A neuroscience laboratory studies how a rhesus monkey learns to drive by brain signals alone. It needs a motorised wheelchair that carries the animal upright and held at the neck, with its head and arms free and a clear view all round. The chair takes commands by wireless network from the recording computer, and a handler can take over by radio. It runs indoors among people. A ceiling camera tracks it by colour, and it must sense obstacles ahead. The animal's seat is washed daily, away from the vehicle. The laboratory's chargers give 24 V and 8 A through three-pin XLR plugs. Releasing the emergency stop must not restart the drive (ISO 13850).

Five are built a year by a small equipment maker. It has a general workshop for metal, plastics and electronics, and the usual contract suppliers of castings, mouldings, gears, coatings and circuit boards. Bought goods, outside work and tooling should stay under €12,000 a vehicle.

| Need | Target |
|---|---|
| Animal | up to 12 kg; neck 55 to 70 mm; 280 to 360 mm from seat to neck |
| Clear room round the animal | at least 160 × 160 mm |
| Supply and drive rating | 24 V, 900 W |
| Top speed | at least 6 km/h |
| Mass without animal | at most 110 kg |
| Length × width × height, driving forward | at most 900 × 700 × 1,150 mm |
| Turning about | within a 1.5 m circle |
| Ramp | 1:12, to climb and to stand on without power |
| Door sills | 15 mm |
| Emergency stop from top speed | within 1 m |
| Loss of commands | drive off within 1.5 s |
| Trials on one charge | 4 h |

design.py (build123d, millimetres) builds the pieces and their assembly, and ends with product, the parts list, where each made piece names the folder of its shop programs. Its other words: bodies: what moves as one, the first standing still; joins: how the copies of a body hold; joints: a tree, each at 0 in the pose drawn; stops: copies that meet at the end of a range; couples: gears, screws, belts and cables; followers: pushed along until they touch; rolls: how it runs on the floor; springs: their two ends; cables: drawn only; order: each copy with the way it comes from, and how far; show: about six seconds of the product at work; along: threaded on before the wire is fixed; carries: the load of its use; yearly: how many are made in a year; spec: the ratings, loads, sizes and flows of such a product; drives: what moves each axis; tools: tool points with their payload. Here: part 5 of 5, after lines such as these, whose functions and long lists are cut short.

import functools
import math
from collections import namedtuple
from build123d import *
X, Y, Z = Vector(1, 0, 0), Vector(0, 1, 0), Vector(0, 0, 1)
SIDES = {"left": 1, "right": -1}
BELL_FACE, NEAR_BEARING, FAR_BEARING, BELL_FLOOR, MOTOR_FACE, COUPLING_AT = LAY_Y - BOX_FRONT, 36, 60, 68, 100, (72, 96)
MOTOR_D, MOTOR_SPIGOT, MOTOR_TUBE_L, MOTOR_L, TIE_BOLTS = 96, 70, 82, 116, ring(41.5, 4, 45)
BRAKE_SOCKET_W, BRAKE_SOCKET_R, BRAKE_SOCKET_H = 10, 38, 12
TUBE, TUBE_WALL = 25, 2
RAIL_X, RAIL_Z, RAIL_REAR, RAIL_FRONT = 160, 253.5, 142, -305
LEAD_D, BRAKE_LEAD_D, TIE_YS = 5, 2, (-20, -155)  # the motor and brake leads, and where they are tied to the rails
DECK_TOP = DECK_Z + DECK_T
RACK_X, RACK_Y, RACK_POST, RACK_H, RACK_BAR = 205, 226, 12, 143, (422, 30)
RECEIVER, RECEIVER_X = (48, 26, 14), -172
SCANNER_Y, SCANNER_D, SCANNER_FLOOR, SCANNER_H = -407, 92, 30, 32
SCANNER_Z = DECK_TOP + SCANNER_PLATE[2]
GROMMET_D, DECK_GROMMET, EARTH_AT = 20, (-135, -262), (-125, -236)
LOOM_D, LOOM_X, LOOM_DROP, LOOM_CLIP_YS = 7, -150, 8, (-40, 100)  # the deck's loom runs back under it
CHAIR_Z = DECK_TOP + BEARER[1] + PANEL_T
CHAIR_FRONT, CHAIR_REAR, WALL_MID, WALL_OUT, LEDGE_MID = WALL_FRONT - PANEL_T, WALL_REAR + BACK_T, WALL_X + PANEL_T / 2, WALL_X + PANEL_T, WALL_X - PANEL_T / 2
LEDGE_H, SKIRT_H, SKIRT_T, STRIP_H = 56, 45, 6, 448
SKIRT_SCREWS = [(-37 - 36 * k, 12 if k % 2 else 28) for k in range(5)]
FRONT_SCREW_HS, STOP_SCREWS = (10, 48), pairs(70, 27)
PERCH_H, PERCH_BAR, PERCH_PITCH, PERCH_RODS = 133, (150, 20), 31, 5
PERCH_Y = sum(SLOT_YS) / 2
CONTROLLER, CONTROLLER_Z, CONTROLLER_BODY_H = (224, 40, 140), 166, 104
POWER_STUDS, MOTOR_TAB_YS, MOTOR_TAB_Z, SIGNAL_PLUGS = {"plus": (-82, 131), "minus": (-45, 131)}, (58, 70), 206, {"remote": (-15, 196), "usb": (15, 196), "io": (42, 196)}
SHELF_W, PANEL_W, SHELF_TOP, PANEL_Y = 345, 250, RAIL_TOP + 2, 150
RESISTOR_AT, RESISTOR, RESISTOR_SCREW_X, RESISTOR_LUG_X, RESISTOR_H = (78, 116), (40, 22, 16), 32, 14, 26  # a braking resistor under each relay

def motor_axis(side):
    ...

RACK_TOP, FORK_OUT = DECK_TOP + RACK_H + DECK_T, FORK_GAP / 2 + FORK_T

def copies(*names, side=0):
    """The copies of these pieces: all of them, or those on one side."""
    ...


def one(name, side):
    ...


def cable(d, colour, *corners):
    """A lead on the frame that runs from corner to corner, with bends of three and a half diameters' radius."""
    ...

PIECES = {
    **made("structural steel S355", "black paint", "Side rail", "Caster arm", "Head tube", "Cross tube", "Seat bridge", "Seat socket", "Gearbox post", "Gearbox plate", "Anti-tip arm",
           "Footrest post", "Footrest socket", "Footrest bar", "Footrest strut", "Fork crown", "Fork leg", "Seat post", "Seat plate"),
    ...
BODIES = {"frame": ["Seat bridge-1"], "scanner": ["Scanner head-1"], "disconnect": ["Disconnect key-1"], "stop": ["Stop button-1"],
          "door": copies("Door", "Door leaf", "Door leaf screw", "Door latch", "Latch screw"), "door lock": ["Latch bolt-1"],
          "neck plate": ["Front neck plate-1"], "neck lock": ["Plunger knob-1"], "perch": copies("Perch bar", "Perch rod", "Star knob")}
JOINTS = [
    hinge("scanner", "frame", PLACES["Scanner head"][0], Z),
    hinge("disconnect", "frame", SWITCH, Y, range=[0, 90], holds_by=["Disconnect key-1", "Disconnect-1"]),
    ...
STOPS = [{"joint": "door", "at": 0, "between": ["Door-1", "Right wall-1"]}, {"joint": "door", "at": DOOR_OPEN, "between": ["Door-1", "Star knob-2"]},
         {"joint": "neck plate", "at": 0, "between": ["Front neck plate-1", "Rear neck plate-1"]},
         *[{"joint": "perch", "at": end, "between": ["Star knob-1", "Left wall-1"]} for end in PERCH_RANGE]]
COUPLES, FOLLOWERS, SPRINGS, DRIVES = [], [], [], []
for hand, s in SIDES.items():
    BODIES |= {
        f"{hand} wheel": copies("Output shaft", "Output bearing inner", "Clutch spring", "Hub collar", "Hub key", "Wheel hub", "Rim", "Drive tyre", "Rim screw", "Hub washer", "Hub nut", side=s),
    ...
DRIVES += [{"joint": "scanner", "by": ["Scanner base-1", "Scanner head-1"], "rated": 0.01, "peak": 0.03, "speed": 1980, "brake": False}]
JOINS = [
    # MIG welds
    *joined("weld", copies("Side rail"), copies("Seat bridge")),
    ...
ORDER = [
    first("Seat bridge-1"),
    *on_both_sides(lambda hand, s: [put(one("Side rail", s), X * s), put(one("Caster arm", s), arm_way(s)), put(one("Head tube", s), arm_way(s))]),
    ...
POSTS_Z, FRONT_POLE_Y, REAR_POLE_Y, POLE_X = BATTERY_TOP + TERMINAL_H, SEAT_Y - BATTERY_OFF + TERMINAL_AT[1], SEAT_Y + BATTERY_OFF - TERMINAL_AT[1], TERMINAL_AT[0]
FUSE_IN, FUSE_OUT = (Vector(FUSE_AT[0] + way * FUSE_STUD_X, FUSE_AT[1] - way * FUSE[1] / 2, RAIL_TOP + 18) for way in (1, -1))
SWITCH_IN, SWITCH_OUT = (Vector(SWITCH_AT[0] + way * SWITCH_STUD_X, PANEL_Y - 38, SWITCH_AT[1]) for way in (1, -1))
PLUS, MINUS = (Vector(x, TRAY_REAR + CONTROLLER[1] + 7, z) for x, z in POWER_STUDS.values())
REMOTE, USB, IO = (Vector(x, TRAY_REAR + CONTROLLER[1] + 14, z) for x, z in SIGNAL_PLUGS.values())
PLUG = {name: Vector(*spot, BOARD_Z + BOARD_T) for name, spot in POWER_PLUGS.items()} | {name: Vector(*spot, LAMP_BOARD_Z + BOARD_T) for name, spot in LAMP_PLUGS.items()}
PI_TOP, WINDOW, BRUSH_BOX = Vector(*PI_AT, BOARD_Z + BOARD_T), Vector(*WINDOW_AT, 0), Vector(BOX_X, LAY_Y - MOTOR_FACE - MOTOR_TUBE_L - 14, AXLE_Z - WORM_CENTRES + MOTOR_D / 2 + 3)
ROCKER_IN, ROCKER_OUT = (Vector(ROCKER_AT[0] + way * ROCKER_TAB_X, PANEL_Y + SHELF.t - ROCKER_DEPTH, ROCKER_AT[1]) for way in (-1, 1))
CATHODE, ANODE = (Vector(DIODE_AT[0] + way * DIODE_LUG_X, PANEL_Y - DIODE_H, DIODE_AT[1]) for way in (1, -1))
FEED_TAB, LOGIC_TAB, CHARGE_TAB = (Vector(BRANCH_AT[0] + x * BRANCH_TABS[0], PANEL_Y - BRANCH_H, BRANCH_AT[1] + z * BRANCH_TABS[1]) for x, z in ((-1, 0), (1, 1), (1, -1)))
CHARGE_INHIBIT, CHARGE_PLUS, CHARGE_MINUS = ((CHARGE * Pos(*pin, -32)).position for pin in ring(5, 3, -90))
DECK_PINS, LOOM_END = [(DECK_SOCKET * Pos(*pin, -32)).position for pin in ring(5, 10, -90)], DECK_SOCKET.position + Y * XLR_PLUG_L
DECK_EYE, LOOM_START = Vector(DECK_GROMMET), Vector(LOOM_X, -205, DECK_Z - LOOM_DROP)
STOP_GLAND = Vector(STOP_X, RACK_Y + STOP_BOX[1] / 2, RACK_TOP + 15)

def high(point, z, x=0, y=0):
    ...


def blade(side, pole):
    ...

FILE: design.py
def motor_leads(side):
    """One lead comes straight from the controller, the other from the relay, which joins it to the second tab or, at rest, through the braking resistor to the first."""
    def sided(*corners):
        return [(side * x, y, z) for x, y, z in corners]

    def along_rail(rises_y, z, leaves_y, off):
        return sided((run_x, rises_y, MOTOR_TAB_Z), (run_x, rises_y, z), (run_x, leaves_y, z), (run_x, leaves_y - 35, z - 22), high(BRUSH_BOX, 198, off), BRUSH_BOX + X * off)

    def to_tab(pole, y):
        return cable(LEAD_D, "black", blade(side, pole), *sided((tab_x, y + 16, blade(side, pole).Z), (tab_x, y, MOTOR_TAB_Z + 3.5)))

    tab_x, run_x, common, rest = CONTROLLER[0] / 2 + 3.5, RAIL_X + TUBE / 2 + LEAD_D / 2 + 0.2, blade(side, "common"), blade(side, "rest")
    inner_lug, outer_lug = ((RESISTOR_AT[0] + way * RESISTOR_LUG_X, PANEL_Y - RESISTOR_H, RESISTOR_AT[1]) for way in (-1, 1))
    return [cable(LEAD_D, "black", *sided((tab_x + 2.5, MOTOR_TAB_YS[0], MOTOR_TAB_Z)), *along_rail(MOTOR_TAB_YS[0], RAIL_Z - 3, -170, -5)),
            cable(LEAD_D, "#601010", common, common - Y * 18, *along_rail(80, RAIL_Z + 3, -180, 5)), to_tab("made", MOTOR_TAB_YS[1]),
            cable(LEAD_D, "black", rest, high(rest, CONTROLLER_Z), *sided(inner_lug)),
            cable(LEAD_D, "black", *sided(outer_lug, (tab_x, 100, RESISTOR_AT[1]), (tab_x, MOTOR_TAB_YS[0], CONTROLLER_Z), (tab_x, MOTOR_TAB_YS[0], MOTOR_TAB_Z - 3.5)))]


def brake_leads(side):
    """From the relay's coil tabs, under the rail and through its ties above the motor's leads, to the brake's socket."""
    def lead(pole, off):
        tab, y, z = blade(side, pole) + X * 2 * side, cross_y + off, cross_z + off
        corners = [(abs(tab.X) + 5, y + 12, z), (rise_x + off, y, z), (rise_x + off, y, run_z), (run_x + off, TIE_YS[0] + 40, run_z),
                   (run_x + off, leaves_y, run_z), (run_x + off, leaves_y - 40, run_z - 25), high(socket, 198, off), socket + X * off]
        return cable(BRAKE_LEAD_D, "black", tab, tab - Y * 8, *[(side * x, y, z) for x, y, z in corners])

    socket = (motor_axis(1) * Pos(0, BRAKE_SOCKET_R, MOTOR_FACE + MOTOR_L + BRAKE_SOCKET_H / 2)).position
    run_x, run_z, cross_y, cross_z, leaves_y = RAIL_X + TUBE / 2 + LEAD_D / 2, RAIL_Z + 7.5, 68, 236, -195
    rise_x = run_x + LEAD_D
    return [lead("coil plus", 1.2), lead("coil minus", -1.2)]


def coil_link(pole, y, z):
    """From one relay's coil to the other's, under the shelf."""
    left, right = ([tip, tip - Y * 10, (tip.X, y, z)] for tip in (blade(s, pole) for s in SIDES.values()))
    return cable(2, "blue", *left, *right[::-1])


def into_loom(x, y):
    """From above the deck, through its grommet."""
    return [high(DECK_EYE, 430, x, y), high(DECK_EYE, 385, x, y), LOOM_START + X * x / 2]


STOP_SENSE = blade(-1, "coil plus") + X * 2
CABLES = [
    cable(7, "black", (POLE_X, FRONT_POLE_Y, POSTS_Z), (POLE_X, FRONT_POLE_Y, 285), (POLE_X, REAR_POLE_Y, 285), (POLE_X, REAR_POLE_Y, POSTS_Z)),
    cable(7, "red", (-POLE_X, FRONT_POLE_Y, POSTS_Z), (-POLE_X, FRONT_POLE_Y, FUSE_IN.Z), FUSE_IN),
    cable(7, "red", FUSE_OUT, FUSE_OUT + Y * 50, high(WINDOW, 315, -40, -70), high(WINDOW, 315, -8, 1), high(WINDOW, 230, -8, 1), SWITCH_IN + Z * 3),
    cable(7, "red", SWITCH_OUT - Z * 3, high(SWITCH_OUT, 180), high(PLUS, 146), PLUS + Z * 3),
    cable(7, "black", (-POLE_X, REAR_POLE_Y, POSTS_Z), (-POLE_X, REAR_POLE_Y, 303), high(WINDOW, 303, 0, -9), high(WINDOW, 200, 0, -9), high(MINUS, 150), MINUS + Z * 3),
    *[cable(LEAD_D, "red", lug, lug + (0, -10, -12), stud + (0, 6, 3)) for lug, stud in ((CATHODE, SWITCH_IN), (ANODE, SWITCH_OUT))],
    *[lead for s in SIDES.values() for lead in motor_leads(s)],
    cable(LEAD_D, "red", SWITCH_IN - Z * 3, high(SWITCH_IN, FEED_TAB.Z), FEED_TAB + (-3, 2, 0)),
    cable(2.5, "red", LOGIC_TAB, LOGIC_TAB - Y * 14, (56, 114, 172), (56, 114, ROCKER_IN.Z), ROCKER_IN),
    cable(2.5, "red", ROCKER_OUT, ROCKER_OUT - Y * 26, high(ROCKER_OUT, 256, 0, -26), high(WINDOW, 256, 11), high(WINDOW, 300, 11), high(PLUG["battery"], 300), PLUG["battery"]),
    cable(2.5, "black", PLUG["ground"], high(PLUG["ground"], 292), high(WINDOW, 292, 9, -6), high(WINDOW, 240, 9, -6), high(MINUS, POWER_STUDS["minus"][1], 22), MINUS + X * 3),
    cable(2.5, "red", PLUG["control"], high(PLUG["control"], 296), high(WINDOW, 296, 5), high(WINDOW, 215, 5), high(IO, 208, -30, 20), IO + (-8, 18, 0), IO - X * 8),
    cable(2, "red", PLUG["5 V"], high(PLUG["5 V"], 294), high(PI_TOP, 294, -30, -25), PI_TOP + (-30, -25, 3)),
    cable(2, "black", PLUG["0 V"], high(PLUG["0 V"], 290), high(PI_TOP, 290, -34, -25), PI_TOP + (-34, -25, 3)),
    cable(3, "red", CHARGE_PLUS, CHARGE_PLUS - Y * 14, high(CHARGE_PLUS, CHARGE_TAB.Z, 0, -14), CHARGE_TAB - Y * 20, CHARGE_TAB),
    cable(3, "black", CHARGE_MINUS, CHARGE_MINUS - Y * 19, (60, 99, 140), high(MINUS, POWER_STUDS["minus"][1], 0, 24), MINUS + Y * 5),
    cable(1.6, "yellow", CHARGE_INHIBIT, CHARGE_INHIBIT - Y * 10, IO + (8, 8, 3), IO + (8, 0, 3)),
    cable(3.5, "black", PI_TOP + (42.5, 1, 8), PI_TOP + (62, 1, 8), high(PI_TOP, 312, 62, 1), high(WINDOW, 312, -1, 2), high(WINDOW, 226, -1, 2), high(USB, 224, 0, 14), USB + Y * 14, USB),
    cable(4, "black", PI_TOP + (-10, 24.5, 8), high(PI_TOP, 320, -10, 24.5), high(WINDOW, 320, 4, 9), high(WINDOW, 242, 4, 9), DECK_PINS[8] - Y * 26, DECK_PINS[8]),
    cable(2.5, "#a8a088", REMOTE, REMOTE + Y * 10, high(REMOTE, 218, 0, 10), DECK_PINS[6] - Y * 18, DECK_PINS[6]),
    cable(2, "blue", IO + (-3, 0, 3), IO + (-3, 9, 3), high(IO, 220, -3, 9), DECK_PINS[4] - Y * 14, DECK_PINS[4]),
    cable(2, "blue", DECK_PINS[2], DECK_PINS[2] - Y * 18, blade(1, "coil plus") + (-2, -14, 0), blade(1, "coil plus") - X * 2),
    coil_link("coil plus", 84, 258), coil_link("coil minus", 80, 254),
    cable(2, "blue", blade(1, "coil minus") - X * 2, blade(1, "coil minus") + (-2, -12, 0), high(IO, 216, 3, 9), IO + (3, 9, 3), IO + (3, 0, 3)),
    cable(2, "blue", STOP_SENSE, STOP_SENSE - Y * 8, high(STOP_SENSE, 243, 10, -14), high(STOP_SENSE, 243, 30, -24), high(IO, 243, 14, -14), high(IO, 228, 14, 9), IO + (14, 9, -3), IO + (0, 9, -3), IO - Z * 3),
    *[lead for s in SIDES.values() for lead in brake_leads(s)],
    cable(LOOM_D, "black", LOOM_START, (LOOM_X, 215, LOOM_START.Z), (-110, 232, 345), LOOM_END + Y * 32, LOOM_END),
    cable(2.5, "#a8a088", (RECEIVER_X, RACK_Y + RECEIVER[1] / 2, RACK_TOP + 7), (RECEIVER_X, 262, RACK_TOP + 7), (-184, 278, 510), (-184, 250, 455), (-175, 130, 415), (-150, -200, 415), *into_loom(-3.5, 0)),
    cable(2.5, "black", STOP_GLAND, STOP_GLAND + Y * 18, (RACK_X, RACK_Y + 8, 520), (RACK_X, RACK_Y + 8, 414), (-165, RACK_Y + 8, 414), (-170, 130, 414), (-146, -200, 414), *into_loom(0.5, 3)),
    cable(4, "black", PLUG["computer"], high(PLUG["computer"], 444), (-128, -335, 418), *into_loom(2, -2)),
    cable(3, "black", PLUG["scanner"], high(PLUG["scanner"], SCANNER_Z + SCANNER_FLOOR - 10.2), high(PLUG["scanner"], SCANNER_Z + SCANNER_FLOOR - 10.2, 17)),
    cable(1.6, "black", (-WALL_MID, CHAIR_FRONT - 2.75, CHAIR_Z + FRONT_SCREW_HS[1]), (-WALL_MID, -248, CHAIR_Z + FRONT_SCREW_HS[1]), (EARTH_AT[0] + 1, -244, 440), (*EARTH_AT, DECK_TOP + 2.2)),
    cable(1.6, "black", (-WALL_OUT - SKIRT_T - 2.75, SKIRT_SCREWS[-1][0], CHAIR_Z + SKIRT_SCREWS[-1][1]), (-136, SKIRT_SCREWS[-1][0], CHAIR_Z + SKIRT_SCREWS[-1][1]), (-134, -226, 440), (*EARTH_AT, DECK_TOP + 2.2)),
]

product = {
    "name": "Brain-steered wheelchair robot",
    "yearly": 5,
    "pieces": PIECES, "bodies": BODIES, "joins": JOINS, "joints": JOINTS, "stops": STOPS, "couples": COUPLES, "followers": FOLLOWERS, "springs": SPRINGS,
    "drives": DRIVES, "cables": CABLES, "order": ORDER,
    "rolls": {"along": [0, -1, 0], "wheels": [[f"{hand} {joint}", one(tyre, s)] for hand, s in SIDES.items() for joint, tyre in (("wheel", "Drive tyre"), ("caster", "Caster tyre"))]},
    "tools": [{"on": "Perch rod-3", "at": [0, PERCH_Y, CHAIR_Z + PERCH_H + 6], "payload_kg": 12}],
    "carries": [{"on": copies("Perch rod"), "newtons": 120}],
    "show": [
        {"light": True, "seconds": 0.5},
        {"move": {"roll": 560, "scanner": 1440}, "seconds": 2},
        {"move": {"roll": 510, "left swivel": 180, "right swivel": -180, "scanner": 2160}, "seconds": 1},
        {"move": {"roll": 0, "scanner": 3600}, "seconds": 2},
        {"move": {"roll": 50, "left swivel": 360, "right swivel": -360, "scanner": 4320}, "seconds": 1},
    ],
    "spec": {"grams": 88000, "volts": 24, "watts": 900},
}
